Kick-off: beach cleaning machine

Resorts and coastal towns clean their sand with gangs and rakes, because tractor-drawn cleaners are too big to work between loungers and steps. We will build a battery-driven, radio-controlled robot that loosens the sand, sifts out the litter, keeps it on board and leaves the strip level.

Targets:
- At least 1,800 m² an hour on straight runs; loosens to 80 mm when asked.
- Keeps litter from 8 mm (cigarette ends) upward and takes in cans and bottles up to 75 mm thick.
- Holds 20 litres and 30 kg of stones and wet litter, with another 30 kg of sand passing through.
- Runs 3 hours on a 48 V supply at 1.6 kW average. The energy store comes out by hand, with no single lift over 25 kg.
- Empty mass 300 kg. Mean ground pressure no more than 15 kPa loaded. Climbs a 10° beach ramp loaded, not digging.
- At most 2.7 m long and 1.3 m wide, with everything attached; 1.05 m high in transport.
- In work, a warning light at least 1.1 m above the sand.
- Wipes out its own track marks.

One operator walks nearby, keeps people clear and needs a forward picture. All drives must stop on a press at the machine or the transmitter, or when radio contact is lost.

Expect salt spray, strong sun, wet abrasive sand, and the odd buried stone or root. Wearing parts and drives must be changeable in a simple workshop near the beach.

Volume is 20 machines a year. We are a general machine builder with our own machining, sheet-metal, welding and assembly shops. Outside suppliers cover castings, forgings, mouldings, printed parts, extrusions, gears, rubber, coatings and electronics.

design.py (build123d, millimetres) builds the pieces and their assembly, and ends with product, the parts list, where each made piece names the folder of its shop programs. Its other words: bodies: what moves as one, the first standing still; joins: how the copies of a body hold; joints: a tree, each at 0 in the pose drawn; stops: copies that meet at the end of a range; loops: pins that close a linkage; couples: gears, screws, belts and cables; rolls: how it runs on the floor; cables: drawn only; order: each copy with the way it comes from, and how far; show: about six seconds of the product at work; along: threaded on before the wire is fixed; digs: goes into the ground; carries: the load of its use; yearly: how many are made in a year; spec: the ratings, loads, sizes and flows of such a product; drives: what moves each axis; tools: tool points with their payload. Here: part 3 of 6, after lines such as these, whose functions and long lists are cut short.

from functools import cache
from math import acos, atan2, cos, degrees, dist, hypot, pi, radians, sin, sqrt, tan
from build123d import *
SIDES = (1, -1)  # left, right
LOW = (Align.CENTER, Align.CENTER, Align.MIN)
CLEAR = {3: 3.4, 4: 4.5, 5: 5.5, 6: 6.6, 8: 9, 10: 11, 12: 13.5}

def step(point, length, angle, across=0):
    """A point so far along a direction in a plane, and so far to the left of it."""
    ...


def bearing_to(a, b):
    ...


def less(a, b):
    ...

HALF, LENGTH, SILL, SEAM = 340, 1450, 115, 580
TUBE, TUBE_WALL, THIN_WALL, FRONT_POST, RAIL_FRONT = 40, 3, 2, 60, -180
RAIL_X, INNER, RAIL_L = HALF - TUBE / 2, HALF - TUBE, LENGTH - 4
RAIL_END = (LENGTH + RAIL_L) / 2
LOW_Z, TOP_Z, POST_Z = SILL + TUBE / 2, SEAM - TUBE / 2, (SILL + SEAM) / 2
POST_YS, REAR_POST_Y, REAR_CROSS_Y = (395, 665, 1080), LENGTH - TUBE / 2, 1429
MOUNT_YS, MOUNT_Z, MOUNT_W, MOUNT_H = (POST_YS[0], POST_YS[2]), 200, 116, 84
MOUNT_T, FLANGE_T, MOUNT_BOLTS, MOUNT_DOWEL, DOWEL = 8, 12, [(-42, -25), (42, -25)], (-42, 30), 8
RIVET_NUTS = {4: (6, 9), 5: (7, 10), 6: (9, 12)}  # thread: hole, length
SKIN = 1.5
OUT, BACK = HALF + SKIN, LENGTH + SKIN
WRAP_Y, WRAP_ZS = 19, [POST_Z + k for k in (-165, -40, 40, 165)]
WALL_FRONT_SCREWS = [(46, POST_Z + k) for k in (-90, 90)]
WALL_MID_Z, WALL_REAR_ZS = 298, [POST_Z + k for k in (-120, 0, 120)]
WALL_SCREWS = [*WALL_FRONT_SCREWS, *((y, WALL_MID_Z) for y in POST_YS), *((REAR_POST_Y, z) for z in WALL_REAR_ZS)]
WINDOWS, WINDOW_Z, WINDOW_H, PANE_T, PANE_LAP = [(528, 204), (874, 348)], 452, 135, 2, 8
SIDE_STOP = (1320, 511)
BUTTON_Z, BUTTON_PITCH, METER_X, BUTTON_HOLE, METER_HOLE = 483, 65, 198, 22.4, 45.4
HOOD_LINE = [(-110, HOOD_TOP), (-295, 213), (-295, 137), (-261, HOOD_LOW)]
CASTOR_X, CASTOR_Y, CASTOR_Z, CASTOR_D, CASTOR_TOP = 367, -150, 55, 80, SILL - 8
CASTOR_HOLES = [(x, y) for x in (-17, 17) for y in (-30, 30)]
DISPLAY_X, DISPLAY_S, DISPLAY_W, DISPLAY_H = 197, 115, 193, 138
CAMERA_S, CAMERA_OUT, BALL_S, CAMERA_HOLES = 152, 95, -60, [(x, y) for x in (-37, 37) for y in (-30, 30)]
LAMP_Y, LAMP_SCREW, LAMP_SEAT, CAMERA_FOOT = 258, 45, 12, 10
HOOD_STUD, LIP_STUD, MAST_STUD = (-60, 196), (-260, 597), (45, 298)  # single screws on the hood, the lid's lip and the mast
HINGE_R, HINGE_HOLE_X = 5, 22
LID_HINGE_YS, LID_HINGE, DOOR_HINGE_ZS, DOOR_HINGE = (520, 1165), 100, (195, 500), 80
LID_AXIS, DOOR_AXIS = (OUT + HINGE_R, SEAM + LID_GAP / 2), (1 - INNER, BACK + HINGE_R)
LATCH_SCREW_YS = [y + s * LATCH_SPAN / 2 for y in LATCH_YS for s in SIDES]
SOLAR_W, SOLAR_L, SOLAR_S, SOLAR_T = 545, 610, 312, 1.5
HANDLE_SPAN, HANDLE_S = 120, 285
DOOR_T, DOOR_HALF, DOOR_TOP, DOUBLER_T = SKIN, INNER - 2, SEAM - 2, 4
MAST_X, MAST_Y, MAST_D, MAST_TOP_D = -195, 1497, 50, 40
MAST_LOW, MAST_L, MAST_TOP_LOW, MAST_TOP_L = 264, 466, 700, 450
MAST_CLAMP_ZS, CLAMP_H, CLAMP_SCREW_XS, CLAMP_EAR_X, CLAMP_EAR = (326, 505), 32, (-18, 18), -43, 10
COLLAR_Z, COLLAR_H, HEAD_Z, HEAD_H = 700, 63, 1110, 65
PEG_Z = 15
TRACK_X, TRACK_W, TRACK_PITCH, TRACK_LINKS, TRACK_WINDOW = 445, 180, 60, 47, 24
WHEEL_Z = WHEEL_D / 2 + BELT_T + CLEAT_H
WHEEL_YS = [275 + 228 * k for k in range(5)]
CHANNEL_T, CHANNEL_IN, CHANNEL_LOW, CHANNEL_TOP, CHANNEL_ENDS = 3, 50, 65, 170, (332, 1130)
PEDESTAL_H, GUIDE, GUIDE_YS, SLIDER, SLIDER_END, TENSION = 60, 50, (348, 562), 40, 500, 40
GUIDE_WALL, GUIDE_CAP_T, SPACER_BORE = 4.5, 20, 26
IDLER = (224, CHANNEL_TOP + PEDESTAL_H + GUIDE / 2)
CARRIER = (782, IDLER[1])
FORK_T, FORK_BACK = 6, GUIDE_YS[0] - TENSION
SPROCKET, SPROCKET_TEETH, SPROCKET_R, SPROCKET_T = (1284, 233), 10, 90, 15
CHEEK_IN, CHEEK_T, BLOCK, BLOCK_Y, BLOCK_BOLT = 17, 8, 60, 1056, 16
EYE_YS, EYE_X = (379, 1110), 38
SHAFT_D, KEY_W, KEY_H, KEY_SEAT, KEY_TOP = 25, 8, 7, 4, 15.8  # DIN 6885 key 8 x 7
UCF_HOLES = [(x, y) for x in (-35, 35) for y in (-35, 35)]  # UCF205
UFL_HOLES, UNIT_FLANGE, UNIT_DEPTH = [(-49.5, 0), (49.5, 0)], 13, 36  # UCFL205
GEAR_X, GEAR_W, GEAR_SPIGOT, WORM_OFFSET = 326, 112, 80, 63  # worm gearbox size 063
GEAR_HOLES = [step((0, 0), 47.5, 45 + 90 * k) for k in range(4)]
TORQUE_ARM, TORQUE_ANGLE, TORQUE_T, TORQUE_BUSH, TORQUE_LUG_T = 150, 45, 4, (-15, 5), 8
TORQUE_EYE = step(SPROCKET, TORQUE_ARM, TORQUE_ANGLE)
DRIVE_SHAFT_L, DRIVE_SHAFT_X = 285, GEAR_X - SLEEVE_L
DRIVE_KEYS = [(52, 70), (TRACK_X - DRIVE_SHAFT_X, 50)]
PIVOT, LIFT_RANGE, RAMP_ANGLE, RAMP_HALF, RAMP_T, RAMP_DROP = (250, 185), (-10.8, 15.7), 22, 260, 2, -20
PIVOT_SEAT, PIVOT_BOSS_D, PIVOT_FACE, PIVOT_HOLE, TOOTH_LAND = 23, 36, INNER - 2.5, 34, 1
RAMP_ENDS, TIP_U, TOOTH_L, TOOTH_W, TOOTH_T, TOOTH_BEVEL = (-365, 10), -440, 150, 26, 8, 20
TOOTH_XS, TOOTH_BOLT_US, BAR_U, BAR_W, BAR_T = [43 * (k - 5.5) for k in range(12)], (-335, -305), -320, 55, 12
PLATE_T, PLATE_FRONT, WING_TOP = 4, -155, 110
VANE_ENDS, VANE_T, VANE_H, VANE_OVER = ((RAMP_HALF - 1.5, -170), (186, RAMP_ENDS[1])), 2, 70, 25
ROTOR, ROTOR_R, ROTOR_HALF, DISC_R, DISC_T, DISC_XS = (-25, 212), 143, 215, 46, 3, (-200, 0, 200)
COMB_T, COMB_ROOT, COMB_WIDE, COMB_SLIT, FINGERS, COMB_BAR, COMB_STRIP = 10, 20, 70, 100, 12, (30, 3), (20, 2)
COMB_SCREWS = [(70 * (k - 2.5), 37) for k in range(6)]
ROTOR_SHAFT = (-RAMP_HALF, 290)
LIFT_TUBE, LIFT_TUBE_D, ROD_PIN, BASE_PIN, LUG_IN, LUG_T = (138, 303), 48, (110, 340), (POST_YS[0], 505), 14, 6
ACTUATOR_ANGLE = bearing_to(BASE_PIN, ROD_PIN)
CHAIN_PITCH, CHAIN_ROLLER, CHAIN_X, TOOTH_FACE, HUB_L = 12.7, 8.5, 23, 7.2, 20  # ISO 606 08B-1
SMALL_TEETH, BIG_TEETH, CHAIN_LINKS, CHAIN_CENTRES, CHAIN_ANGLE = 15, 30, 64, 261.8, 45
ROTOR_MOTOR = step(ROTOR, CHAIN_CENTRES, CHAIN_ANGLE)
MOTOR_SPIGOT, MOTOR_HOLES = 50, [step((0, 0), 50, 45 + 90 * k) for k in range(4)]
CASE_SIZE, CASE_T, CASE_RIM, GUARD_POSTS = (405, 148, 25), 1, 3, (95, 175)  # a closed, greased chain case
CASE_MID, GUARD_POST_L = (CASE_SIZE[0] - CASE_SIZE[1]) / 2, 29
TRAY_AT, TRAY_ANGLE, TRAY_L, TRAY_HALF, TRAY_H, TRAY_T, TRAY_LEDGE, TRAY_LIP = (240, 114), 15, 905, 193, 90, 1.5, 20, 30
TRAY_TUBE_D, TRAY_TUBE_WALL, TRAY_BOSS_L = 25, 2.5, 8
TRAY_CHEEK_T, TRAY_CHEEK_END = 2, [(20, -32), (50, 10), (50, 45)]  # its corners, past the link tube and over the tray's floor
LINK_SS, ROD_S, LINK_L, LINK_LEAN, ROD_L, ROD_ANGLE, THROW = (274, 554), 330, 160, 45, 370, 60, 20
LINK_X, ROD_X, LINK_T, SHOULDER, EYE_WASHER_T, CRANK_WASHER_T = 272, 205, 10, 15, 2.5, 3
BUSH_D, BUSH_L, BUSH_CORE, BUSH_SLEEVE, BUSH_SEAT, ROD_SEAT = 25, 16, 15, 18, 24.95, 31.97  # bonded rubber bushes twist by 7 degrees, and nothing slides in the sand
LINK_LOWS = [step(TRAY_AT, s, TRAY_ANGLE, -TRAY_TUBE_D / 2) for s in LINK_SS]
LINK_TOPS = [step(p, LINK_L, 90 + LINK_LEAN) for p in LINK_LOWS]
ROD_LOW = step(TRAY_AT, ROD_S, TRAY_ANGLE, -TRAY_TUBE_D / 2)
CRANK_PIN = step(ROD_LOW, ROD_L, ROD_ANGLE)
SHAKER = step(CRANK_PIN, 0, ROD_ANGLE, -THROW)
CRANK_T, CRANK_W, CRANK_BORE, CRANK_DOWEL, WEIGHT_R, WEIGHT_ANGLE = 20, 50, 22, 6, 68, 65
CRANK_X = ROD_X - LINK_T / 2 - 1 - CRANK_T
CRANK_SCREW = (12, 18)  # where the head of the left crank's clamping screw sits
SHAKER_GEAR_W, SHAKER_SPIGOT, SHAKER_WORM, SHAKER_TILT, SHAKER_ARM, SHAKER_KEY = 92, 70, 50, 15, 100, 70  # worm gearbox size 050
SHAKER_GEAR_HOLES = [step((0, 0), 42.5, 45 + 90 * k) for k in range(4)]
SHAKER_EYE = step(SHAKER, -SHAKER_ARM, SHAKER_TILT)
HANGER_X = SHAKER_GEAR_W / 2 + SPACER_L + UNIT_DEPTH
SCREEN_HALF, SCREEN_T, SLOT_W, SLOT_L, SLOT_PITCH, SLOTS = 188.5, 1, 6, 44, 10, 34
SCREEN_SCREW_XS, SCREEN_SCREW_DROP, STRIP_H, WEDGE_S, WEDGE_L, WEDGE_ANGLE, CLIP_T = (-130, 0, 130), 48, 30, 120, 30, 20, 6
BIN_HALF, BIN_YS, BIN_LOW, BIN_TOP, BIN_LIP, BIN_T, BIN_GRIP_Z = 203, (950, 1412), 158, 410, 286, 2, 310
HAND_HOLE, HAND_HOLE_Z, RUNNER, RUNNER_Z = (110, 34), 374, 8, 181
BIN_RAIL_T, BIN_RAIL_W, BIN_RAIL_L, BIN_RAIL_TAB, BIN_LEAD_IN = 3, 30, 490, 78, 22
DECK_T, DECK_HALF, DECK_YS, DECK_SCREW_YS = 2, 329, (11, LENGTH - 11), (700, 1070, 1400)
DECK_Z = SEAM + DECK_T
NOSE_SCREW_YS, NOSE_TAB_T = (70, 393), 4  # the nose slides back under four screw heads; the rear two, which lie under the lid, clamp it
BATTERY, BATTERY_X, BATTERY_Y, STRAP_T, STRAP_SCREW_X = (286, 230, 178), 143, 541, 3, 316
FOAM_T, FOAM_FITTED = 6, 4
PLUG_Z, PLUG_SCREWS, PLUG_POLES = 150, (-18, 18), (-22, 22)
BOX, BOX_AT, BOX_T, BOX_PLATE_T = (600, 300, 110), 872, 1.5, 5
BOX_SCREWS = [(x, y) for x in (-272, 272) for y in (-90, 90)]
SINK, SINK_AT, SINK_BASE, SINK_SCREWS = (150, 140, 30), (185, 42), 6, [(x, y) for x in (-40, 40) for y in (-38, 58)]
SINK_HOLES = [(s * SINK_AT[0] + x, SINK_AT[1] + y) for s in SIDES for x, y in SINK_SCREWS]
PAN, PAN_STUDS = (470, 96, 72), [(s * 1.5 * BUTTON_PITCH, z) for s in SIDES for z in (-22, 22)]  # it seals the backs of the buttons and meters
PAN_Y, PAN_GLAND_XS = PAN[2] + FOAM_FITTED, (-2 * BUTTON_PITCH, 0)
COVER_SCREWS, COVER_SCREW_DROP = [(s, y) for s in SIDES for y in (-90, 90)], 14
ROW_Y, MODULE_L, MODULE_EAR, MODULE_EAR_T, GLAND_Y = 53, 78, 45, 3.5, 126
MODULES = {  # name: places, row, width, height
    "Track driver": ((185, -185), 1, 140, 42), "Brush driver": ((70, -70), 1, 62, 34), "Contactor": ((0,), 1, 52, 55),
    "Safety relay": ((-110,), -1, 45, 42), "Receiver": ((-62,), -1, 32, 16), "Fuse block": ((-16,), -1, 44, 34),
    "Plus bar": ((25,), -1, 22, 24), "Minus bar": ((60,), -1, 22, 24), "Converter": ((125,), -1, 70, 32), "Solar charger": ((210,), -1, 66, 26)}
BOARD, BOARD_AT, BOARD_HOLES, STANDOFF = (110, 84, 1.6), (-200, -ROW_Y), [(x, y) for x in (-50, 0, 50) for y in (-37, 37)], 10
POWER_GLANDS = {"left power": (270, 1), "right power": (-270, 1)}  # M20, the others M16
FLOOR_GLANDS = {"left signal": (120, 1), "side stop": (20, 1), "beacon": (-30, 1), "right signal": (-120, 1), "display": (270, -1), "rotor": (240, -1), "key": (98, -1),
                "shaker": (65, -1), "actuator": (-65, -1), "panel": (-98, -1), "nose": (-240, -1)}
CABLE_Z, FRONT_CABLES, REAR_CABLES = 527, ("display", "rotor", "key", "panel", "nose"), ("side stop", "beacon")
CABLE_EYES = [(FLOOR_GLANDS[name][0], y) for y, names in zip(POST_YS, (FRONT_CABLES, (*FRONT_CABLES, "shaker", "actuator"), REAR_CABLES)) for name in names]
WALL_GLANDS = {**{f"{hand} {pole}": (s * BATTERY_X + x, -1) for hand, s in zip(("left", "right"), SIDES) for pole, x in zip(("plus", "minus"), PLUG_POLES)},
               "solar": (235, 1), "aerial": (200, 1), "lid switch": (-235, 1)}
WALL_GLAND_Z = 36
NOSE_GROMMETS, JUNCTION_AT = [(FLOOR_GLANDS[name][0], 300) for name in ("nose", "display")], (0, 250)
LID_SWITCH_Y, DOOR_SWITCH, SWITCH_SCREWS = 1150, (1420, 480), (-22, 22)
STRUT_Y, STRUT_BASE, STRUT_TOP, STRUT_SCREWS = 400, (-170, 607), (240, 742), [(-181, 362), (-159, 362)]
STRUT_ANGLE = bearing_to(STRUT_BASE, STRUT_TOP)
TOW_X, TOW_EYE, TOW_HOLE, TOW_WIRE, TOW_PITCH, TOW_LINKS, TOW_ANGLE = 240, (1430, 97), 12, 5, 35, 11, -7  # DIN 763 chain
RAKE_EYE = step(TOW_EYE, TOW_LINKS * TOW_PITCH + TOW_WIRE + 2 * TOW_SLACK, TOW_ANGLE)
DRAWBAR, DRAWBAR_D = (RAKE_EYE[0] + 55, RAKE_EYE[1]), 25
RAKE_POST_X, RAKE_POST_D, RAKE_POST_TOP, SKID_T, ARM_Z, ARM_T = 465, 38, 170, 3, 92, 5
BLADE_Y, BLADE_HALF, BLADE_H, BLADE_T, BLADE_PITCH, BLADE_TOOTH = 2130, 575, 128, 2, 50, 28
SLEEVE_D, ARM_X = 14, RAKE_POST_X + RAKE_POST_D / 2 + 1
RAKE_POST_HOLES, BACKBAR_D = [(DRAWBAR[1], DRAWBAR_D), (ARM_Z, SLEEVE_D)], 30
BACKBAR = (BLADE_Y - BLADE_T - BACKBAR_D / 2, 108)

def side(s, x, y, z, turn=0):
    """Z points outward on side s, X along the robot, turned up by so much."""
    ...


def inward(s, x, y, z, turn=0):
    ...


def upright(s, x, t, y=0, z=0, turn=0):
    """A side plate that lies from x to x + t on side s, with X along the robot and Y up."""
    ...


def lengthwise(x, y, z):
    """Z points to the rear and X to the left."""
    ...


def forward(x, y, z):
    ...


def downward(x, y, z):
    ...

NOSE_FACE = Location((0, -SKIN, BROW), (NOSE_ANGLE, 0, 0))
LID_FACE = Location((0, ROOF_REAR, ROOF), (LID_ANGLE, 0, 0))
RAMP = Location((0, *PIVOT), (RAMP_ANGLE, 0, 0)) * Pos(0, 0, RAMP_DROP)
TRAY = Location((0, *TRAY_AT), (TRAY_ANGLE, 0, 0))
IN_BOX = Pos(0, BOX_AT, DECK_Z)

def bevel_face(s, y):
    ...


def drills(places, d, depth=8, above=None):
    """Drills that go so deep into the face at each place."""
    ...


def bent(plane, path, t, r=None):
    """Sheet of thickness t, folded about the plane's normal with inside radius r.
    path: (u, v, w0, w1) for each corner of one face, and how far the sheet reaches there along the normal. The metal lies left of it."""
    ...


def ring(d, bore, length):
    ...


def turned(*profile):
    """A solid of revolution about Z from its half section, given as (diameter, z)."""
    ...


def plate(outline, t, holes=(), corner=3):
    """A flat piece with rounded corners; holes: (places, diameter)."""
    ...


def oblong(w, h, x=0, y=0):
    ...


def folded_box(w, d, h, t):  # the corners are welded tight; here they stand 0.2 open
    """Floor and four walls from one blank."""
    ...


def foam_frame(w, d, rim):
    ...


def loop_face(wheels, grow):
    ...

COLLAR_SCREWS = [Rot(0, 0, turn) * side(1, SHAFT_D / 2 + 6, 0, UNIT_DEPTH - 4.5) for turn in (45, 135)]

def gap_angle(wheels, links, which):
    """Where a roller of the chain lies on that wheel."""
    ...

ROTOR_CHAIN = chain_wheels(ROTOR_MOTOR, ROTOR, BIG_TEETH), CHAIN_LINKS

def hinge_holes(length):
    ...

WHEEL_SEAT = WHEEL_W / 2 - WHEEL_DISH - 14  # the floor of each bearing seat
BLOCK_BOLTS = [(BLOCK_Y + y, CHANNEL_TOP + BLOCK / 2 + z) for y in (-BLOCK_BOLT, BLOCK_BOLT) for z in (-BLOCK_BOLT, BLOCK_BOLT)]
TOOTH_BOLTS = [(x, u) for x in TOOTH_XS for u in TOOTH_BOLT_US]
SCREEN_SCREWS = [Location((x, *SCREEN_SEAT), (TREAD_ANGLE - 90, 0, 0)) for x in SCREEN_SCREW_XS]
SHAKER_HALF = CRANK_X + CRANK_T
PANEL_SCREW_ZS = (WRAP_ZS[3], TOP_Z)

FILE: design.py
def make_mast_clamp():
    foot = BACK - MAST_Y
    with BuildPart() as clamp:
        with BuildSketch():
            Circle(MAST_D / 2 + 6)
            with Locations((0, foot / 2 - 1)):
                RectangleRounded(MAST_D + 8, -foot - 2, 4)
            with Locations((-37, 0)):
                RectangleRounded(34, 2 * CLAMP_EAR, 3)
            Circle(MAST_D / 2, mode=Mode.SUBTRACT)
            Rectangle(60, 2.5, align=(Align.MAX, Align.CENTER), mode=Mode.SUBTRACT)
        extrude(amount=CLAMP_H / 2, both=True)
        add(drills([forward(x, foot, 0) for x in CLAMP_SCREW_XS], 7, 16), mode=Mode.SUBTRACT)  # for heat-set inserts
        add(drills([lengthwise(CLAMP_EAR_X, 0, 0)], CLEAR[6], CLAMP_EAR + 1), mode=Mode.SUBTRACT)
    return clamp.part


MAST_SEAT = Rot(0, 0, MAST_STUD[0]) * side(1, MAST_D / 2, 0, MAST_STUD[1] - MAST_LOW)


def make_lower_mast():
    with BuildPart() as tube:
        add(ring(MAST_D, MAST_D - 5, MAST_L))
        add(drills([lengthwise(0, MAST_D / 2, COLLAR_Z + PEG_Z - MAST_LOW)], 4.1, 5), mode=Mode.SUBTRACT)
        add(drills([MAST_SEAT], 4, 5), mode=Mode.SUBTRACT)
    return tube.part


def make_mast_plug():
    return turned((6, -2), (MAST_D, -2), (MAST_D, 0), (MAST_D - 4.94, 0), (MAST_D - 4.94, 12), (MAST_D - 9, 12), (MAST_D - 9, 0), (6, 0))


def make_upper_mast():
    with BuildPart() as tube:
        add(ring(MAST_TOP_D, MAST_TOP_D - 4, MAST_TOP_L))
        add(drills([lengthwise(0, MAST_TOP_D / 2, HEAD_Z + PEG_Z - MAST_TOP_LOW)], 4.1, 5), mode=Mode.SUBTRACT)
        add(drills([side(s, MAST_TOP_D / 2, 0, PEG_Z) for s in SIDES], 3.97, 5), mode=Mode.SUBTRACT)
    return tube.part


def make_mast_collar():
    seat = MAST_LOW + MAST_L - COLLAR_Z
    with BuildPart() as collar:
        add(turned((MAST_D + 1, 0), (60, 0), (64, 2), (64, COLLAR_H - 5), (54, COLLAR_H), (MAST_TOP_D + 0.3, COLLAR_H), (MAST_TOP_D + 0.3, seat), (MAST_D - 0.08, seat), (MAST_D - 0.08, 1)))
        add(drills([lengthwise(0, 32, seat + 14)], 6, 14), mode=Mode.SUBTRACT)
        add(drills([lengthwise(0, 32, PEG_Z)], 4, 10), mode=Mode.SUBTRACT)
    return collar.part


def make_mast_guide():
    with BuildPart() as guide:
        add(ring(MAST_D - 5.5, MAST_TOP_D - 0.08, 2 * PEG_Z))
        add(drills([side(1, 0, 0, PEG_Z)], 4.1, MAST_D), mode=Mode.SUBTRACT)
    return guide.part


def make_mast_head():
    seat = MAST_TOP_LOW + MAST_TOP_L - HEAD_Z
    with BuildPart() as head:
        add(turned((MAST_TOP_D + 1, 0), (52, 0), (56, 3), (56, 25), (82, HEAD_H - 6), (82, HEAD_H), (20, HEAD_H), (20, seat), (MAST_TOP_D - 0.08, seat), (MAST_TOP_D - 0.08, 1)))
        add(drills([lengthwise(0, 28, PEG_Z)], 4, 10), mode=Mode.SUBTRACT)
    return head.part


def make_beacon():
    return turned((0, -18), (20, -18), (20, 0), (72, 0), (72, 10), (74, 10), (74, 87), (68, 91), (0, 91))


# ---------------------------------------------------------------- rake

def make_tow_chain():
    r = 1.5 * TOW_WIRE
    with BuildSketch() as centre_line:
        SlotOverall(TOW_PITCH + TOW_WIRE - 0.4, 2 * r)
    with BuildPart() as link:
        with BuildSketch(Plane.YZ), Locations((r, 0)):
            Circle(TOW_WIRE / 2)
        sweep(path=centre_line.wire())
    with BuildPart() as chain:
        add([Pos((k + 0.5) * TOW_PITCH + TOW_WIRE / 2, 0) * Rot(90 * (k + 1), 0, 0) * link.part for k in range(TOW_LINKS)])
    return chain.part


def make_drawbar():
    return ring(DRAWBAR_D, DRAWBAR_D - 4, 2 * (ARM_X + ARM_T + 1))


def make_drawbar_lug():
    eye = less(RAKE_EYE, DRAWBAR)
    with BuildPart() as lug:
        with BuildSketch():
            add(loop_face([((0, 0), 21), (eye, 13)], 0))
            Circle(DRAWBAR_D / 2 + 0.1, mode=Mode.SUBTRACT)
            with Locations(eye):
                Circle(TOW_HOLE / 2, mode=Mode.SUBTRACT)
        extrude(amount=5)
    return lug.part


def make_rake_post():
    with BuildPart() as post:
        add(ring(RAKE_POST_D, RAKE_POST_D - 5, RAKE_POST_TOP - SKID_T))
        for z, d in RAKE_POST_HOLES:
            add(drills([side(1, 0, 0, z - SKID_T)], d, RAKE_POST_D), mode=Mode.SUBTRACT)
    return post.part


def make_post_plug():
    return turned((RAKE_POST_D - 9, -12), (RAKE_POST_D - 4.94, -12), (RAKE_POST_D - 4.94, 0), (RAKE_POST_D, 0), (RAKE_POST_D - 2, 2), (0, 2), (0, 0), (RAKE_POST_D - 9, 0))


def make_post_sleeve():
    return ring(SLEEVE_D, 9, 2 * (ARM_X - RAKE_POST_X))


def make_skid():
    with BuildPart() as skid:
        add(bent(Plane.YZ, [(y, z, -30, 30) for y, z in (step((-30, 0), 32, 145), (-30, 0), (85, 0), step((85, 0), 32, 55))], SKID_T, 4))
        add(drills([Pos(0, 0)], 10), mode=Mode.SUBTRACT)  # drains the post
    return skid.part


def make_rake_arm():
    pin, fork = less((DRAWBAR[0], ARM_Z), BACKBAR), less(DRAWBAR, BACKBAR)
    with BuildPart() as arm:
        with BuildSketch():
            add(loop_face([((0, 0), 19), (pin, 16)], 0))
            with Locations((-4, 0)):
                Rectangle(40, 60, align=(Align.MIN, Align.CENTER), mode=Mode.SUBTRACT)
            Circle(BACKBAR_D / 2, mode=Mode.SUBTRACT)
            with Locations((fork[0], (pin[1] + fork[1]) / 2 + 3)):
                RectangleRounded(46, pin[1] - fork[1] + 30, 4)
            add(loop_face([(fork, DRAWBAR_D / 2 + 0.4), ((fork[0], fork[1] - 30), DRAWBAR_D / 2 + 0.4)], 0), mode=Mode.SUBTRACT)
            with Locations(pin):
                Circle(CLEAR[8] / 2, mode=Mode.SUBTRACT)
        extrude(amount=ARM_T)
    return arm.part


def make_backbar():
    return ring(BACKBAR_D, BACKBAR_D - 3, 2 * BLADE_HALF - 16)


def make_rake_blade():
    with BuildPart() as blade:
        add(bent(Plane.XY, [(x, y, 0, BLADE_H) for x, y in ((BLADE_HALF, -42), (BLADE_HALF, 0), (-BLADE_HALF, 0), (-BLADE_HALF, -42))], BLADE_T, 4))
        with BuildSketch(Plane.XZ), GridLocations(BLADE_PITCH, 0, 22, 1):
            Polygon((-21, 0), (21, 0), (3, BLADE_TOOTH), (-3, BLADE_TOOTH), align=None)
        extrude(amount=BLADE_T, mode=Mode.SUBTRACT)
    return blade.part


# ---------------------------------------------------------------- deck and electrics

def floor_holes(glands):
    return [(x, row * GLAND_Y) for x, row in glands.values()]


def make_deck():
    holes = [([(s * RAIL_X, y) for s in SIDES for y in NOSE_SCREW_YS + DECK_SCREW_YS] + [(s * STRAP_SCREW_X, BATTERY_Y) for s in SIDES] + STRUT_SCREWS, CLEAR[6]),
             *(([(x, BOX_AT + y) for x, y in places], d) for places, d in ((BOX_SCREWS, CLEAR[6]), (SINK_HOLES, CLEAR[5]), (floor_holes(FLOOR_GLANDS), 25), (floor_holes(POWER_GLANDS), 31))),
             (NOSE_GROMMETS, 16), ([(JUNCTION_AT[0], JUNCTION_AT[1] + s * MODULE_EAR) for s in SIDES] + [(-RAIL_X, LID_SWITCH_Y + k) for k in SWITCH_SCREWS], CLEAR[4])]
    return plate(oblong(2 * DECK_HALF, DECK_YS[1] - DECK_YS[0], 0, sum(DECK_YS) / 2), DECK_T, holes, 6)


def make_grommet():
    return turned((10, -2), (16, -2), (19, 0), (16, 0), (16, DECK_T), (22, DECK_T), (22, DECK_T + 2), (10, DECK_T + 2))


def make_door_grommet():
    return turned((6.5, -2), (13, -2), (15, 0), (12, 0), (12, DOOR_T), (17, DOOR_T), (17, DOOR_T + 2), (6.5, DOOR_T + 2))


def make_battery_tray():
    half = BATTERY[1] / 2 + 6
    return bent(Plane.YZ, [(y, z, -250, 250) for y, z in ((-half, 25), (-half, 0), (half, 0), (half, 25))], 2, 4)


def make_battery():
    w, d, h = BATTERY
    with BuildPart() as pack:
        Box(w, d, h, align=LOW)
        fillet(pack.edges().filter_by(Axis.Y).group_by(Axis.Z)[-1], 8)
        with Locations((0, 32, h), (0, -32, h)):  # a handle, sunk in the top
            Box(130, 40, 90, mode=Mode.SUBTRACT)
        with Locations((0, 0, h - 30)):
            Box(130, 30, 30, mode=Mode.SUBTRACT)
        with Locations((0, d / 2 - 32, h)):  # the charging socket under its cap
            Cylinder(17, 6, align=LOW)
        add(drills([lengthwise(x, d / 2, PLUG_Z) for x in PLUG_SCREWS], 4, 10), mode=Mode.SUBTRACT)
    return pack.part


def make_battery_plug():
    with BuildPart() as plug:
        Box(100, 34, 18, align=LOW)
        fillet(plug.edges().filter_by(Axis.Z), 4)
        add(drills([Pos(x, 0) for x in PLUG_SCREWS], CLEAR[4], 20), mode=Mode.SUBTRACT)
    return plug.part


def make_battery_strap():
    half, top, foot = BATTERY_X + BATTERY[0] / 2 + 0.5, BATTERY[2] + 2 + FOAM_FITTED, STRAP_SCREW_X + 12
    with BuildPart() as strap:
        add(bent(Plane.XZ, [(x, z, -25, 25) for x, z in ((-foot, 0), (-half, 0), (-half, top), (half, top), (half, 0), (foot, 0))], STRAP_T))
        add(drills([Pos(s * STRAP_SCREW_X, 0) for s in SIDES], CLEAR[6]), mode=Mode.SUBTRACT)
    return strap.part


def make_strap_pad():
    return plate(oblong(2 * BATTERY[0] - 40, 44), FOAM_T)


def make_electronics_box():
    w, d, h = BOX
    with BuildPart() as tub:
        add(folded_box(w, d, h, BOX_T))
        for places, size in ((BOX_SCREWS, CLEAR[6]), (SINK_HOLES, CLEAR[5]), (floor_holes(FLOOR_GLANDS), 16.3), (floor_holes(POWER_GLANDS), 20.3)):
            add(drills([Pos(*p) for p in places], size, 3), mode=Mode.SUBTRACT)
        add(drills([lengthwise(x, row * d / 2, WALL_GLAND_Z) for x, row in WALL_GLANDS.values()], 16.3, 3), mode=Mode.SUBTRACT)
        add(drills([side(s, w / 2, y, h - COVER_SCREW_DROP) for s, y in COVER_SCREWS], RIVET_NUTS[4][0], 3), mode=Mode.SUBTRACT)
    return tub.part


COVER = (BOX[0] + 2 * BOX_T + 1, BOX[1] + 2 * BOX_T + 1, 30)
COVER_Z = BOX[2] + FOAM_FITTED + BOX_T


def make_box_cover():
    with BuildPart() as cover:
        add(folded_box(*COVER, BOX_T))
        add(drills([side(s, COVER[0] / 2, y, COVER_Z - BOX[2] + COVER_SCREW_DROP) for s, y in COVER_SCREWS], CLEAR[4], 3), mode=Mode.SUBTRACT)
    return cover.part


def make_box_gasket():
    return foam_frame(BOX[0] - 1, BOX[1] - 1, 11.5)


def make_heat_sink():
    w, d, h = SINK
    with BuildPart() as sink:  # its fins hang down from z = 0
        Box(w, d, SINK_BASE, align=(Align.CENTER, Align.CENTER, Align.MAX))
        with GridLocations(12, 0, 13, 1):
            Box(2, d, h, align=(Align.CENTER, Align.CENTER, Align.MAX))
        add(drills([Pos(*p) for p in SINK_SCREWS], 5, SINK_BASE + 1), mode=Mode.SUBTRACT)
    return sink.part


def make_switch_pan():
    with BuildPart() as pan:
        add(folded_box(*PAN, BOX_T))
        add(drills([Pos(*p) for p in PAN_STUDS], CLEAR[5], 3), mode=Mode.SUBTRACT)
        add(drills([Pos(x, 0) for x in PAN_GLAND_XS], 16.3, 3), mode=Mode.SUBTRACT)
    return pan.part


def make_pan_gasket():
    return foam_frame(PAN[0] + 6, PAN[1] + 6, 9)


def make_pan_stud():
    return turned((0, 0), (6.5, 0), (6.5, 0.8), (5, 0.8), (5, PAN_Y + 9), (0, PAN_Y + 9))


def make_cover_nut():
    return turned((4.5, 0.5), (8, 0.5), (8, 0), (6, 0), (6, -14), (0, -14), (0, -12), (4, -12), (4, -4), (4.5, -4))


MODULE_AT = {name: [(x, row * ROW_Y) for x in xs] for name, (xs, row, _, _) in MODULES.items()}
MODULE_SCREWS = [(x, y + s * MODULE_EAR) for places in MODULE_AT.values() for x, y in places for s in SIDES]
BOARD_POSTS = [(BOARD_AT[0] + x, BOARD_AT[1] + y) for x, y in BOARD_HOLES]


def make_mounting_plate():
    return plate(oblong(BOX[0] - 30, 4 * ROW_Y + 2), BOX_PLATE_T, [(BOX_SCREWS, CLEAR[6]), (SINK_HOLES, CLEAR[5]), (MODULE_SCREWS, 4), (BOARD_POSTS, 3)], 5)


@cache
def module(w, h):
    """A cased unit with two mounting ears and a terminal strip at each end."""
    with BuildPart() as unit:
        add(plate(oblong(min(w, 24), 2 * MODULE_EAR + 10), MODULE_EAR_T, [([(0, s * MODULE_EAR) for s in SIDES], CLEAR[4])]))
        add(plate(oblong(w, MODULE_L), h - 8, corner=3))
        with GridLocations(0, MODULE_L - 18, 1, 2):
            Box(w - 8, 12, h, align=LOW)
        if w > 60:
            with GridLocations(8, 0, int(w / 8) - 1, 1):
                Box(2.5, 36, h - 2, align=LOW)
    return unit.part


def make_standoff():
    with BuildPart() as post:
        with BuildSketch():
            RegularPolygon(2.75, 6, major_radius=False)
        extrude(amount=STANDOFF)
        with Locations((0, 0, -4.5)):
            Cylinder(1.5, 4.5, align=LOW)
        add(drills([Pos(0, 0, STANDOFF)], 3, 7), mode=Mode.SUBTRACT)
    return post.part


def make_controller_board():
    return plate(oblong(*BOARD[:2]), BOARD[2], [(BOARD_HOLES, 3.2)], 0)


def panel_device(*front):
    """A 22 mm device from the half section of its front; the thread and the contacts lie behind the panel."""
    return turned((0, -42), (20, -42), (20, -16), (22, -16), (22, 0), *front)


def ring_nut(d):
    with BuildPart() as piece:
        with BuildSketch():
            RegularPolygon(d / 2 + 3, 8, major_radius=False)
            Circle(d / 2, mode=Mode.SUBTRACT)
        extrude(amount=5)
    return piece.part


def make_stop_button():
    return panel_device((30, 0), (30, 8), (20, 10), (20, 17), (38, 18), (40, 24), (34, 30), (18, 33), (0, 33.5))


def make_push_button():
    return panel_device((30, 0), (30, 9), (27, 12), (22, 12), (21, 15), (0, 16))


def make_key_switch():
    with BuildPart() as switch:
        add(panel_device((30, 0), (30, 9), (26, 13), (0, 13)))
        Box(5, 24, 28, align=LOW)
    return switch.part


def make_meter():
    with BuildPart() as meter:  # DIN 48 x 48
        Box(50, 50, 5, align=LOW)
        with Locations((0, 0, -40)):
            Box(45, 45, 40, align=LOW)
        with Locations((0, 0, 5)):
            Box(36, 30, 2, mode=Mode.SUBTRACT)
    return meter.part


def make_meter_clip():
    with BuildPart() as clip:
        Box(53, 53, 14, align=LOW)
        Box(45, 45, 30, mode=Mode.SUBTRACT)
    return clip.part


def make_safety_switch():
    return plate(oblong(16, 60), 14, [([(0, k) for k in SWITCH_SCREWS], CLEAR[4])])


def make_switch_magnet():
    return plate(oblong(50, 14), 8)


def make_aerial():
    return plate(oblong(145, 21), 6, corner=4)


# ---------------------------------------------------------------- where each copy stands; left copies come first

HERE = [Location()]
WHEELS = [*((y, WHEEL_Z) for y in WHEEL_YS), IDLER, CARRIER]
BOTH_FACES = [(e, e * s * TRACK_X) for s in SIDES for e in SIDES]
FLANGE_X, GUIDE_MID, TENSION_TIP = HALF + MOUNT_T, sum(GUIDE_YS) / 2, SLIDER_END + 6
ROTOR_TURN, ROTOR_MOTOR_TURN, CRANK_TURN = gap_angle(*ROTOR_CHAIN, 1), gap_angle(*ROTOR_CHAIN, 0), ROD_ANGLE + 90
OVAL_SEATS = [(s, x, at, turn) for x, at, turn in ((RAMP_HALF, ROTOR, 90), (HANGER_X, SHAKER, 0)) for s in SIDES]
UNIT_ENDS = [(side(s, x + PLATE_T + CASE_T * (s * x == RAMP_HALF), *step(at, k, turn)), inward(s, x - UNIT_FLANGE, *step(at, k, turn)))[::1 if at is ROTOR else -1]
             for s, x, at, turn in OVAL_SEATS for k, _ in UFL_HOLES]  # head and nut; the shaker's heads lie inside, away from its cranks
TRAY_PIVOTS = [*((LINK_X, p) for p in LINK_LOWS), (ROD_X, ROD_LOW)]
SHAKER_GEAR, SHAKER_ARM_AT = side(1, SHAKER_GEAR_W / 2, *SHAKER, SHAKER_TILT), side(-1, SHAKER_GEAR_W / 2, *SHAKER, SHAKER_TILT + 180)
ROTOR_GEAR = side(1, RAMP_HALF, *ROTOR_MOTOR)
CASE = side(1, RAMP_HALF + PLATE_T, *ROTOR, CHAIN_ANGLE)
COMBS = [Location((0, *ROTOR), (90 * k, 0, 0)) for k in range(4)]
CAMERA = NOSE_FACE * Pos(0, CAMERA_S)
CAMERA_BALL = CAMERA * Pos(0, BALL_S, CAMERA_OUT)
SOLAR = LID_FACE * Pos(0, SOLAR_S)
ON_PLATE = IN_BOX * Pos(0, 0, BOX_T + BOX_PLATE_T)
LID_HINGE_SCREW_YS = [y + k for y in LID_HINGE_YS for k in hinge_holes(LID_HINGE)]
DOOR_HINGE_SCREW_ZS = [z + k for z in DOOR_HINGE_ZS for k in hinge_holes(DOOR_HINGE)]
SWITCHES = [Pos(-RAIL_X, LID_SWITCH_Y, DECK_Z), inward(1, INNER, *DOOR_SWITCH)]


def either_side(x, y, z):
    return [Location((s * x, y, z), (0, 0, 90 - 90 * s)) for s in SIDES]


def along_strut(x, z):
    return Plane((x, STRUT_Y, z), (-cos(radians(STRUT_ANGLE)), 0, -sin(radians(STRUT_ANGLE))), (0, 1, 0)).location


def vane(s):
    (x0, u0), (x1, u1) = VANE_ENDS
    return RAMP * Location((s * x0, u0, 0), (0, 0, bearing_to((s * x0, u0), (s * x1, u1)))) * Rot(90, 0, 0) * Pos(0, 0, -VANE_T / 2)


def rivet_nut_seats():
    """By thread: the place of each rivet nut, and the tube that it is set in."""
    seats = {4: [], 5: [], 6: []}
    for k, (s, rail, rear_post) in enumerate(zip(SIDES, ("Left upper rail-1", "Right upper rail-1"), ("Lock post-1", "Hinge post-1"))):
        seats[6] += [(side(s, HALF, y, z), f"Front post-{k + 1}") for y, z in (*WALL_FRONT_SCREWS, *((WRAP_Y, z) for z in WRAP_ZS))]
        seats[6] += [(side(s, HALF, y, WALL_MID_Z), f"Middle post-{3 * k + n + 1}") for n, y in enumerate(POST_YS)]
        seats[6] += [(side(s, HALF, REAR_POST_Y, z), rear_post) for z in WALL_REAR_ZS]
        seats[6] += [(place, rail) for place in (side(s, HALF, WRAP_Y, TOP_Z), Pos(s * STRAP_SCREW_X, BATTERY_Y, SEAM), *(Pos(s * RAIL_X, y, SEAM) for y in NOSE_SCREW_YS + DECK_SCREW_YS))]
        seats[4] += [(side(s, HALF, y, TOP_Z), rail) for y in LATCH_SCREW_YS]
    seats[5] += [(side(1, HALF, y, LID_AXIS[1] - HINGE_HOLE_X), "Left upper rail-1") for y in LID_HINGE_SCREW_YS]
    seats[5] += [(lengthwise(DOOR_AXIS[0] - HINGE_HOLE_X, LENGTH, z), "Hinge post-1") for z in DOOR_HINGE_SCREW_ZS]
    seats[4] += [(place * Pos(0, k, z), tube) for place, z, tube in zip(SWITCHES, (-DECK_T, 0), ("Right upper rail-1", "Lock post-1")) for k in SWITCH_SCREWS]
    return seats


AT = {
    "Lower rail": [lengthwise(s * RAIL_X, (RAIL_FRONT + RAIL_END) / 2, LOW_Z) for s in SIDES],
    "Rail plug": [end(s * RAIL_X, y, z) for z, front in ((LOW_Z, RAIL_FRONT), (TOP_Z, LENGTH - RAIL_END)) for s in SIDES for end, y in ((forward, front), (lengthwise, RAIL_END))],
    "Left upper rail": [lengthwise(RAIL_X, LENGTH / 2, TOP_Z)],
    "Right upper rail": [lengthwise(-RAIL_X, LENGTH / 2, TOP_Z)],
    "Front post": [Location((s * RAIL_X, FRONT_POST / 2, POST_Z), (0, 90 - 90 * s, 0)) for s in SIDES],
    "Middle post": [Location((s * RAIL_X, y, POST_Z), (0, 0, 90 - 90 * s)) for s in SIDES for y in POST_YS],
    "Lock post": [Pos(RAIL_X, REAR_POST_Y, POST_Z)],
    "Hinge post": [Pos(-RAIL_X, REAR_POST_Y, POST_Z)],

    "Cross tube": [*(side(1, 0, y, TOP_Z) for y in (TUBE / 2, *POST_YS[1:], REAR_CROSS_Y)), *(side(1, 0, y, LOW_Z) for y in (*POST_YS[1:], REAR_CROSS_Y))],
    "Lift beam": [side(1, 0, POST_YS[0], TOP_Z)],
    "Cable eye": (EYES := [lengthwise(x, y - DECK_T / 2, CABLE_Z) for x, y in CABLE_EYES]),
    "Eye grommet": EYES,
    **{f"M{d} rivet nut": [place for place, _ in seats] for d, seats in rivet_nut_seats().items()},
    "Track mount": [upright(s, HALF, MOUNT_T, y, MOUNT_Z) for s in SIDES for y in MOUNT_YS],
    "Torque lug": [upright(s, GEAR_X + TORQUE_BUSH[1], TORQUE_LUG_T, *TORQUE_EYE) for s in SIDES],
    "Pivot lug": [upright(s, INNER, 20, *PIVOT) for s in SIDES],
    "Link boss": [inward(s, INNER, *p) for s in SIDES for p in LINK_TOPS],
    "Actuator hanger": [upright(s, LUG_IN, LUG_T, *BASE_PIN) for s in SIDES],
    "Shaft hanger": [upright(s, HANGER_X, PLATE_T, *SHAKER) for s in SIDES],
    "Shaker lug": [side(1, -SHAKER_GEAR_W / 2 - TORQUE_BUSH[0], *SHAKER_EYE)],
    "Bin rail": either_side(BIN_HALF, BIN_YS[0] + BIN_RAIL_L / 2, SILL + TUBE),
    "Bin stop": [forward(0, BIN_YS[0], SILL + TUBE + 12.5)],
    "Tow lug": [side(1, s * TOW_X - 2.5, *TOW_EYE) for s in SIDES],

    "Track channel": [Pos(s * TRACK_X, 0) for s in SIDES],
    "Pedestal": [lengthwise(s * TRACK_X, GUIDE_MID, CHANNEL_TOP + PEDESTAL_H / 2) for s in SIDES],
    "Pedestal plug": [end(s * TRACK_X, y, CHANNEL_TOP + PEDESTAL_H / 2) for s in SIDES for end, y in zip((forward, lengthwise), GUIDE_YS)],
    "Tension guide": [lengthwise(s * TRACK_X, GUIDE_MID, IDLER[1]) for s in SIDES],
    "Guide cap": [lengthwise(s * TRACK_X, GUIDE_YS[1], IDLER[1]) for s in SIDES],
    "Slider": [lengthwise(s * TRACK_X, (FORK_BACK + SLIDER_END) / 2, IDLER[1]) for s in SIDES],
    "Slider cap": [lengthwise(s * TRACK_X, SLIDER_END, IDLER[1]) for s in SIDES],
    "Idler fork": [forward(s * TRACK_X, FORK_BACK, IDLER[1]) for s in SIDES],
    "Tension bolt": [lengthwise(s * TRACK_X, TENSION_TIP + 130, IDLER[1]) for s in SIDES],
    "Tension nut": [lengthwise(s * TRACK_X, GUIDE_YS[1] + GUIDE_CAP_T, IDLER[1]) for s in SIDES],
    "Carrier bracket": [Pos(s * TRACK_X, CARRIER[0], CHANNEL_TOP) for s in SIDES],
    "Track beam": [side(s, (FLANGE_X + FLANGE_T + TRACK_X - GUIDE / 2) / 2, y, MOUNT_Z) for s in SIDES for y in MOUNT_YS],
    "Track flange": [upright(s, FLANGE_X, FLANGE_T, y, MOUNT_Z) * face for s in SIDES for y, face in zip(MOUNT_YS, (Location((0, 0, FLANGE_T), (0, 180, 0)), Location()))],
    "Mount dowel": [side(s, HALF, y - k * MOUNT_DOWEL[0], MOUNT_Z + MOUNT_DOWEL[1]) for s in SIDES for y, k in zip(MOUNT_YS, SIDES)],
    "Mount bolt": [inward(s, HALF, y + a, MOUNT_Z + b) for s in SIDES for y in MOUNT_YS for a, b in MOUNT_BOLTS],
    "Inner cheek": [upright(s, TRACK_X - CHEEK_IN - CHEEK_T, CHEEK_T, *SPROCKET) for s in SIDES],
    "Outer cheek": [upright(s, TRACK_X + CHEEK_IN, CHEEK_T, *SPROCKET) for s in SIDES],
    "Cheek block": [side(s, TRACK_X - CHEEK_IN, BLOCK_Y, CHANNEL_TOP + BLOCK / 2) for s in SIDES],
    "Cheek bolt": [side(s, TRACK_X + CHEEK_IN + CHEEK_T, *p) for s in SIDES for p in BLOCK_BOLTS],
    "Lifting eye": [Pos(s * (TRACK_X + EYE_X), y, CHANNEL_TOP) for s in SIDES for y in EYE_YS],
    "Eye nut": [downward(s * (TRACK_X + EYE_X), y, CHANNEL_TOP - CHANNEL_T) * Rot(0, 0, 30) for s in SIDES for y in EYE_YS],
    "Track wheel": [side(1, s * TRACK_X, *p) for s in SIDES for p in WHEELS],
    "Wheel hub": [side(1, s * TRACK_X, *p) for s in SIDES for p in WHEELS],
    "Wheel axle": [side(1, s * TRACK_X, *p) for s in SIDES for p in WHEELS],
    "Wheel bearing inner": (WHEEL_BEARINGS := [side(e, e * s * TRACK_X + WHEEL_SEAT, *p) for s in SIDES for p in WHEELS for e in SIDES]),
    "Wheel bearing outer": WHEEL_BEARINGS,
    "Axle collar": [place * Pos(0, 0, 14) for place in WHEEL_BEARINGS],
    "Axle bolt": [side(e, e * s * TRACK_X + CHANNEL_IN + (FORK_T if p is IDLER else CHANNEL_T), *p) for s in SIDES for p in WHEELS for e in SIDES],
    "Sprocket": (SPROCKETS := [side(1, s * TRACK_X, *SPROCKET, 90) for s in SIDES]),
    "Sprocket hub": SPROCKETS,
    "Drive shaft": (DRIVE_SHAFTS := [side(s, DRIVE_SHAFT_X, *SPROCKET, 90) for s in SIDES]),
    "Gearbox key": [place * Pos(0, 0, DRIVE_KEYS[0][0]) for place in DRIVE_SHAFTS],
    "Sprocket key": [place * Pos(0, 0, DRIVE_KEYS[1][0]) for place in DRIVE_SHAFTS],
    "Square bearing housing": (SQUARE_UNITS := [side(e, x + CHEEK_IN + CHEEK_T, *SPROCKET) for e, x in BOTH_FACES]),
    "Square bearing insert": SQUARE_UNITS,
    "Square bearing screw": [unit * place for unit in SQUARE_UNITS for place in COLLAR_SCREWS],
    "Square bearing bolt": [place * Pos(*p, UNIT_FLANGE) for place in SQUARE_UNITS for p in UCF_HOLES],
    "Rubber track": [side(1, s * TRACK_X, 0, 0) for s in SIDES],
    "Track gearmotor": (TRACK_GEARS := [side(1, x, *SPROCKET) for x in (GEAR_X, GEAR_W - GEAR_X)]),
    "Gearbox sleeve": [side(s, GEAR_X, *SPROCKET, 90) for s in SIDES],
    "Shaft spacer": [side(s, x, *at) for x, at in ((GEAR_X, SPROCKET), (SHAKER_GEAR_W / 2, SHAKER)) for s in SIDES],
    "Shaft washer": [inward(s, DRIVE_SHAFT_X, *SPROCKET) for s in SIDES],
    "Shaft screw": [inward(s, DRIVE_SHAFT_X - 3, *SPROCKET) for s in SIDES],
    "Torque arm": [side(s, GEAR_X, *SPROCKET, TORQUE_ANGLE) for s in SIDES],
    "Torque washer": (TORQUE_SEATS := [*(inward(s, GEAR_X + TORQUE_BUSH[0], *TORQUE_EYE) for s in SIDES), SHAKER_ARM_AT * Pos(SHAKER_ARM, 0, TORQUE_BUSH[1])]),
    "Torque screw": [place * Pos(0, 0, 2) for place in TORQUE_SEATS],
    "Gearbox bolt": [*(side(s, GEAR_X + TORQUE_T, *SPROCKET) * Pos(*p) for s in SIDES for p in GEAR_HOLES), *(SHAKER_ARM_AT * Pos(*p, TORQUE_T) for p in SHAKER_GEAR_HOLES)],

    "Left intake side": HERE, "Right intake side": HERE,
    "Ramp": [RAMP * Pos(0, 0, -RAMP_T)],
    "Guide vane": [vane(s) for s in SIDES],
    "Tooth bar": [RAMP * Pos(0, BAR_U, -RAMP_T - BAR_T / 2)],
    "Tooth": [RAMP * Pos(x, TIP_U) for x in TOOTH_XS],
    "Tooth screw": [RAMP * Pos(x, u, TOOTH_T) for x, u in TOOTH_BOLTS],
    "Lift tube": [side(1, -RAMP_HALF, *LIFT_TUBE)],
    "Lift lever": [upright(s, LUG_IN, LUG_T, *LIFT_TUBE) for s in SIDES],
    "Pivot boss": [side(s, RAMP_HALF + PLATE_T, *PIVOT) for s in SIDES],
    "Pivot gusset": [RAMP * Location((s * (RAMP_HALF + PLATE_T), 0, -RAMP_DROP - PIVOT_BOSS_D / 2 - PLATE_T * (s > 0)), (0, 90 - 90 * s, 0)) for s in SIDES],
    "Guard post": [CASE * Pos(x, 0) for x in GUARD_POSTS],
    "Guard back": [CASE],
    "Guard gasket": [CASE * Pos(CASE_MID, 0, CASE_T)],
    "Chain guard": [CASE * downward(CASE_MID, 0, GUARD_POST_L + CASE_T)],
    "Guard screw": [CASE * Pos(x, 0, GUARD_POST_L + CASE_T) for x in GUARD_POSTS],
    "Pivot bush": [side(s, INNER, *PIVOT) for s in SIDES],
    "Pivot screw": [side(s, PIVOT_FACE + 25, *PIVOT) for s in SIDES],
    "Actuator": [side(1, 0, *BASE_PIN, ACTUATOR_ANGLE)],
    "Actuator rod": [side(1, 0, *ROD_PIN, ACTUATOR_ANGLE)],
    "Actuator pin": [side(-1, LUG_IN + LUG_T, *p) for p in (BASE_PIN, ROD_PIN)],
    "Actuator nut": [side(1, 40 - LUG_IN - LUG_T, *p) for p in (BASE_PIN, ROD_PIN)],
    "Rotor shaft": [side(1, ROTOR_SHAFT[0], *ROTOR, ROTOR_TURN)],
    "Rotor disc": [side(1, x, *ROTOR) for x in DISC_XS],
    "Comb bar": [place * Pos(0, 0, -COMB_T / 2 - COMB_BAR[1]) for place in COMBS],
    "Comb": [place * Pos(0, 0, -COMB_T / 2) for place in COMBS],
    "Comb strip": [place * Pos(0, 0, COMB_T / 2) for place in COMBS],
    "Comb screw": [place * Pos(*p, COMB_T / 2 + COMB_STRIP[1]) for place in COMBS for p in COMB_SCREWS],
    "Comb nut": [place * downward(*p, -COMB_T / 2 - COMB_BAR[1]) for place in COMBS for p in COMB_SCREWS],
    "Oval bearing housing": (OVAL_UNITS := [inward(s, x, *at, turn) for s, x, at, turn in OVAL_SEATS]),
    "Oval bearing insert": OVAL_UNITS,
    "Oval bearing screw": [unit * place for unit in OVAL_UNITS for place in COLLAR_SCREWS],
    "Oval bearing bolt": [head for head, _ in UNIT_ENDS],
    "Oval bearing nut": [seat for _, seat in UNIT_ENDS],
    "Planetary gearmotor": [ROTOR_GEAR],
    "Planetary output": [side(1, RAMP_HALF, *ROTOR_MOTOR, ROTOR_MOTOR_TURN)],
    "Motor screw": [ROTOR_GEAR * Pos(*p, PLATE_T) for p in MOTOR_HOLES],
    "Motor chain wheel": [MOTOR_WHEEL := side(1, RAMP_HALF + CHAIN_X, *ROTOR_MOTOR, ROTOR_MOTOR_TURN)],
    "Rotor chain wheel": [ROTOR_WHEEL := side(1, RAMP_HALF + CHAIN_X, *ROTOR, ROTOR_TURN)],
    "Chain wheel key": [ROTOR_WHEEL * Pos(0, 0, -6)],
    "Chain wheel screw": [place * lengthwise(0, bore / 2 + 10, -10) for place, bore in ((MOTOR_WHEEL, 20), (ROTOR_WHEEL, SHAFT_D))],
    "Rotor chain": [side(1, RAMP_HALF + CHAIN_X, 0, 0)],

    "Sieve tray": [TRAY],
    "Screen": [TRAY],
    "Screen side": [TRAY * upright(s, SCREEN_HALF, SCREEN_T, 0, TRAY_T) for s in SIDES],
    "Screen screw": [TRAY * place * Pos(0, 0, SCREEN_T) for place in SCREEN_SCREWS],
    "Screen nut": [TRAY * place * downward(0, 0, -TRAY_T) for place in SCREEN_SCREWS],
    "Screen clip": [TRAY * upright(s, TRAY_HALF - TRAY_T - CLIP_T, CLIP_T, 0, TRAY_T) for s in SIDES],
    "Link tube": [side(1, BUSH_SLEEVE / 2 + TRAY_BOSS_L - LINK_X, *p) for p in LINK_LOWS],
    "Rod tube": [side(1, BUSH_SLEEVE / 2 + TRAY_BOSS_L - ROD_X, *ROD_LOW)],
    "Tray cheek": [TRAY * upright(s, TRAY_HALF, TRAY_CHEEK_T) for s in SIDES],
    "Tray boss": (TRAY_BOSSES := [side(s, x - BUSH_SLEEVE / 2, *p) for s in SIDES for x, p in TRAY_PIVOTS]),
    "Tray pin": [place * Pos(0, 0, BUSH_SLEEVE + EYE_WASHER_T) for place in TRAY_BOSSES],
    "Tray washer": [place * Pos(0, 0, BUSH_SLEEVE) for place in TRAY_BOSSES],
    "Tray sleeve": TRAY_BOSSES,
    "Sieve link": [upright(s, LINK_X - LINK_T / 2, LINK_T, *p, 90 + LINK_LEAN) for s in SIDES for p in LINK_LOWS],
    "Link bush": [side(s, LINK_X - BUSH_L / 2, *p) for s in SIDES for pair in zip(LINK_LOWS, LINK_TOPS) for p in pair],
    "Link pin": [inward(s, LINK_X - BUSH_SLEEVE / 2 - EYE_WASHER_T, *p) for s in SIDES for p in LINK_TOPS],
    "Link washer": [inward(s, LINK_X - BUSH_SLEEVE / 2, *p) for s in SIDES for p in LINK_TOPS],
    "Link sleeve": [side(s, LINK_X - BUSH_SLEEVE / 2, *p) for s in SIDES for p in LINK_TOPS],
    "Connecting rod": [upright(s, ROD_X - LINK_T / 2, LINK_T, *ROD_LOW, ROD_ANGLE) for s in SIDES],
    "Rod bush": [side(s, ROD_X - BUSH_L / 2, *ROD_LOW) for s in SIDES],
    "Rod bearing inner": (ROD_BEARINGS := [side(s, ROD_X - LINK_T / 2, *CRANK_PIN) for s in SIDES]),
    "Rod bearing outer": ROD_BEARINGS,
    "Crank shim": [side(s, x, *CRANK_PIN) for x in (SHAKER_HALF, ROD_X + LINK_T / 2) for s in SIDES],
    "Crank washer": [side(s, SHAKER_HALF + SHOULDER - CRANK_WASHER_T, *CRANK_PIN) for s in SIDES],  # wider than the rod's eye, it keeps the rod on its bearing
    "Crank pin": [side(s, SHAKER_HALF + SHOULDER, *CRANK_PIN) for s in SIDES],
    "Shaker shaft": [side(1, -SHAKER_HALF, *SHAKER, CRANK_TURN)],
    "Clamped crank": (CRANKS := [side(s, CRANK_X, *SHAKER, CRANK_TURN) for s in SIDES])[:1],
    "Crank key": [CRANKS[0] * Pos(0, 0, CRANK_T / 2)],
    "Crank screw": [CRANKS[0] * side(1, *CRANK_SCREW, CRANK_T / 2)],
    "Crank": CRANKS[1:],
    "Crank dowel": [CRANKS[1] * lengthwise(0, -CRANK_W / 2, CRANK_T / 2)],
    "Shaker key": [side(1, 0, *SHAKER, CRANK_TURN)],
    "Shaker sleeve": [side(1, SHAKER_GEAR_W / 2, *SHAKER, CRANK_TURN)],
    "Shaker arm": [SHAKER_ARM_AT],
    "Shaker gearmotor": [SHAKER_GEAR],
    "Bin": [Pos(0, BIN_YS[0], BIN_LOW)],
    "Bin runner": [lengthwise(s * (BIN_HALF + RUNNER / 2), sum(BIN_YS) / 2, RUNNER_Z + RUNNER / 2) for s in SIDES],
    "Hand liner": [side(s, BIN_HALF, sum(BIN_YS) / 2, HAND_HOLE_Z) for s in SIDES],
    "Bin handle": [lengthwise(0, BIN_YS[1], BIN_GRIP_Z)],
    "Bin screw": [forward(s * HANDLE_SPAN / 2, BIN_YS[1] - BIN_T, BIN_GRIP_Z) for s in SIDES],

    "Left wall": HERE, "Right wall": HERE, "Front panel": HERE, "Hood": HERE, "Left hood cheek": HERE, "Right hood cheek": HERE,
    "Short pane": [upright(-1, HALF - PANE_T, PANE_T, WINDOWS[0][0], WINDOW_Z)],
    "Long pane": [upright(-1, HALF - PANE_T, PANE_T, WINDOWS[1][0], WINDOW_Z)],
    "Wall screw": [side(s, OUT, *p) for s in SIDES for p in WALL_SCREWS],
    "Wall plug": [side(s, OUT, *PIVOT) for s in SIDES],
    "Panel screw": [side(s, OUT, WRAP_Y, z) for s in SIDES for z in PANEL_SCREW_ZS],
    "Hood screw": [side(s, OUT, WRAP_Y, z) for s in SIDES for z in WRAP_ZS[:3]],
    "Skin screw": [HOOD_SEAT := forward(HOOD_STUD[0], HOOD_LINE[1][0], HOOD_STUD[1]), LIP_SEAT := lengthwise(LIP_STUD[0], BACK, LIP_STUD[1])],
    "Skin nut": [place * downward(0, 0, -SKIN) for place in (HOOD_SEAT, LIP_SEAT)],
    "Stop button": [forward(-2 * BUTTON_PITCH, -SKIN, BUTTON_Z), side(1, OUT, *SIDE_STOP)],
    "Push button": [forward(k * BUTTON_PITCH, -SKIN, BUTTON_Z) for k in (-1, 1, 2)],
    "Key switch": [forward(0, -SKIN, BUTTON_Z)],
    "Meter": [forward(s * METER_X, -SKIN, BUTTON_Z) for s in SIDES],
    "Button nut": [*(lengthwise(k * BUTTON_PITCH, 0, BUTTON_Z) for k in range(-2, 3)), inward(1, HALF, *SIDE_STOP)],
    "Meter clip": [lengthwise(s * METER_X, 0, BUTTON_Z) for s in SIDES],
    "Pan stud": [lengthwise(x, 0, BUTTON_Z + z) for x, z in PAN_STUDS],
    "Pan gasket": [lengthwise(0, 0, BUTTON_Z)],
    "Switch pan": [forward(0, PAN_Y, BUTTON_Z)],
    "Pan nut": [lengthwise(x, PAN_Y, BUTTON_Z + z) for x, z in PAN_STUDS],
    "Castor pad": (CASTORS := either_side(CASTOR_X, CASTOR_Y, CASTOR_TOP)),
    "Castor fork": CASTORS,
    "Castor wheel": [side(s, CASTOR_X, CASTOR_Y, CASTOR_Z) for s in SIDES],
    "Castor screw": [place * downward(*p, -2.5) for place in CASTORS for p in CASTOR_HOLES],
    "Nose shell": HERE, "Nose panel": HERE,
    "Nose tab": [Location((s * RAIL_X, y, DECK_Z + NOSE_TAB_T * (s < 0)), (0, 90 - 90 * s, 0)) for y in NOSE_SCREW_YS for s in SIDES],
    "Nose screw": [Pos(s * RAIL_X, NOSE_SCREW_YS[1], DECK_Z + NOSE_TAB_T) for s in SIDES],
    "Nose pin": [Pos(s * RAIL_X, NOSE_SCREW_YS[0], DECK_Z + NOSE_TAB_T) for s in SIDES],
    "Seam seal": HERE,
    "Display": (DISPLAYS := [NOSE_FACE * Pos(s * DISPLAY_X, DISPLAY_S) for s in SIDES]),
    "Display bezel": DISPLAYS,
    "Display clip": [place * downward(0, 0, -SKIN) for place in DISPLAYS],
    "Camera base": [CAMERA], "Camera yoke": [CAMERA_BALL], "Camera ball": [CAMERA_BALL * Rot(50, 0, 0)],
    "Camera lens": [CAMERA_BALL * Rot(50, 0, 0) * Pos(0, 0, 33)],
    "Camera screw": [CAMERA * Pos(*p, CAMERA_FOOT) for p in CAMERA_HOLES],
    "Camera nut": [CAMERA * downward(*p, -SKIN) for p in CAMERA_HOLES],
    "Marker lamp": [bevel_face(s, LAMP_Y) for s in SIDES],
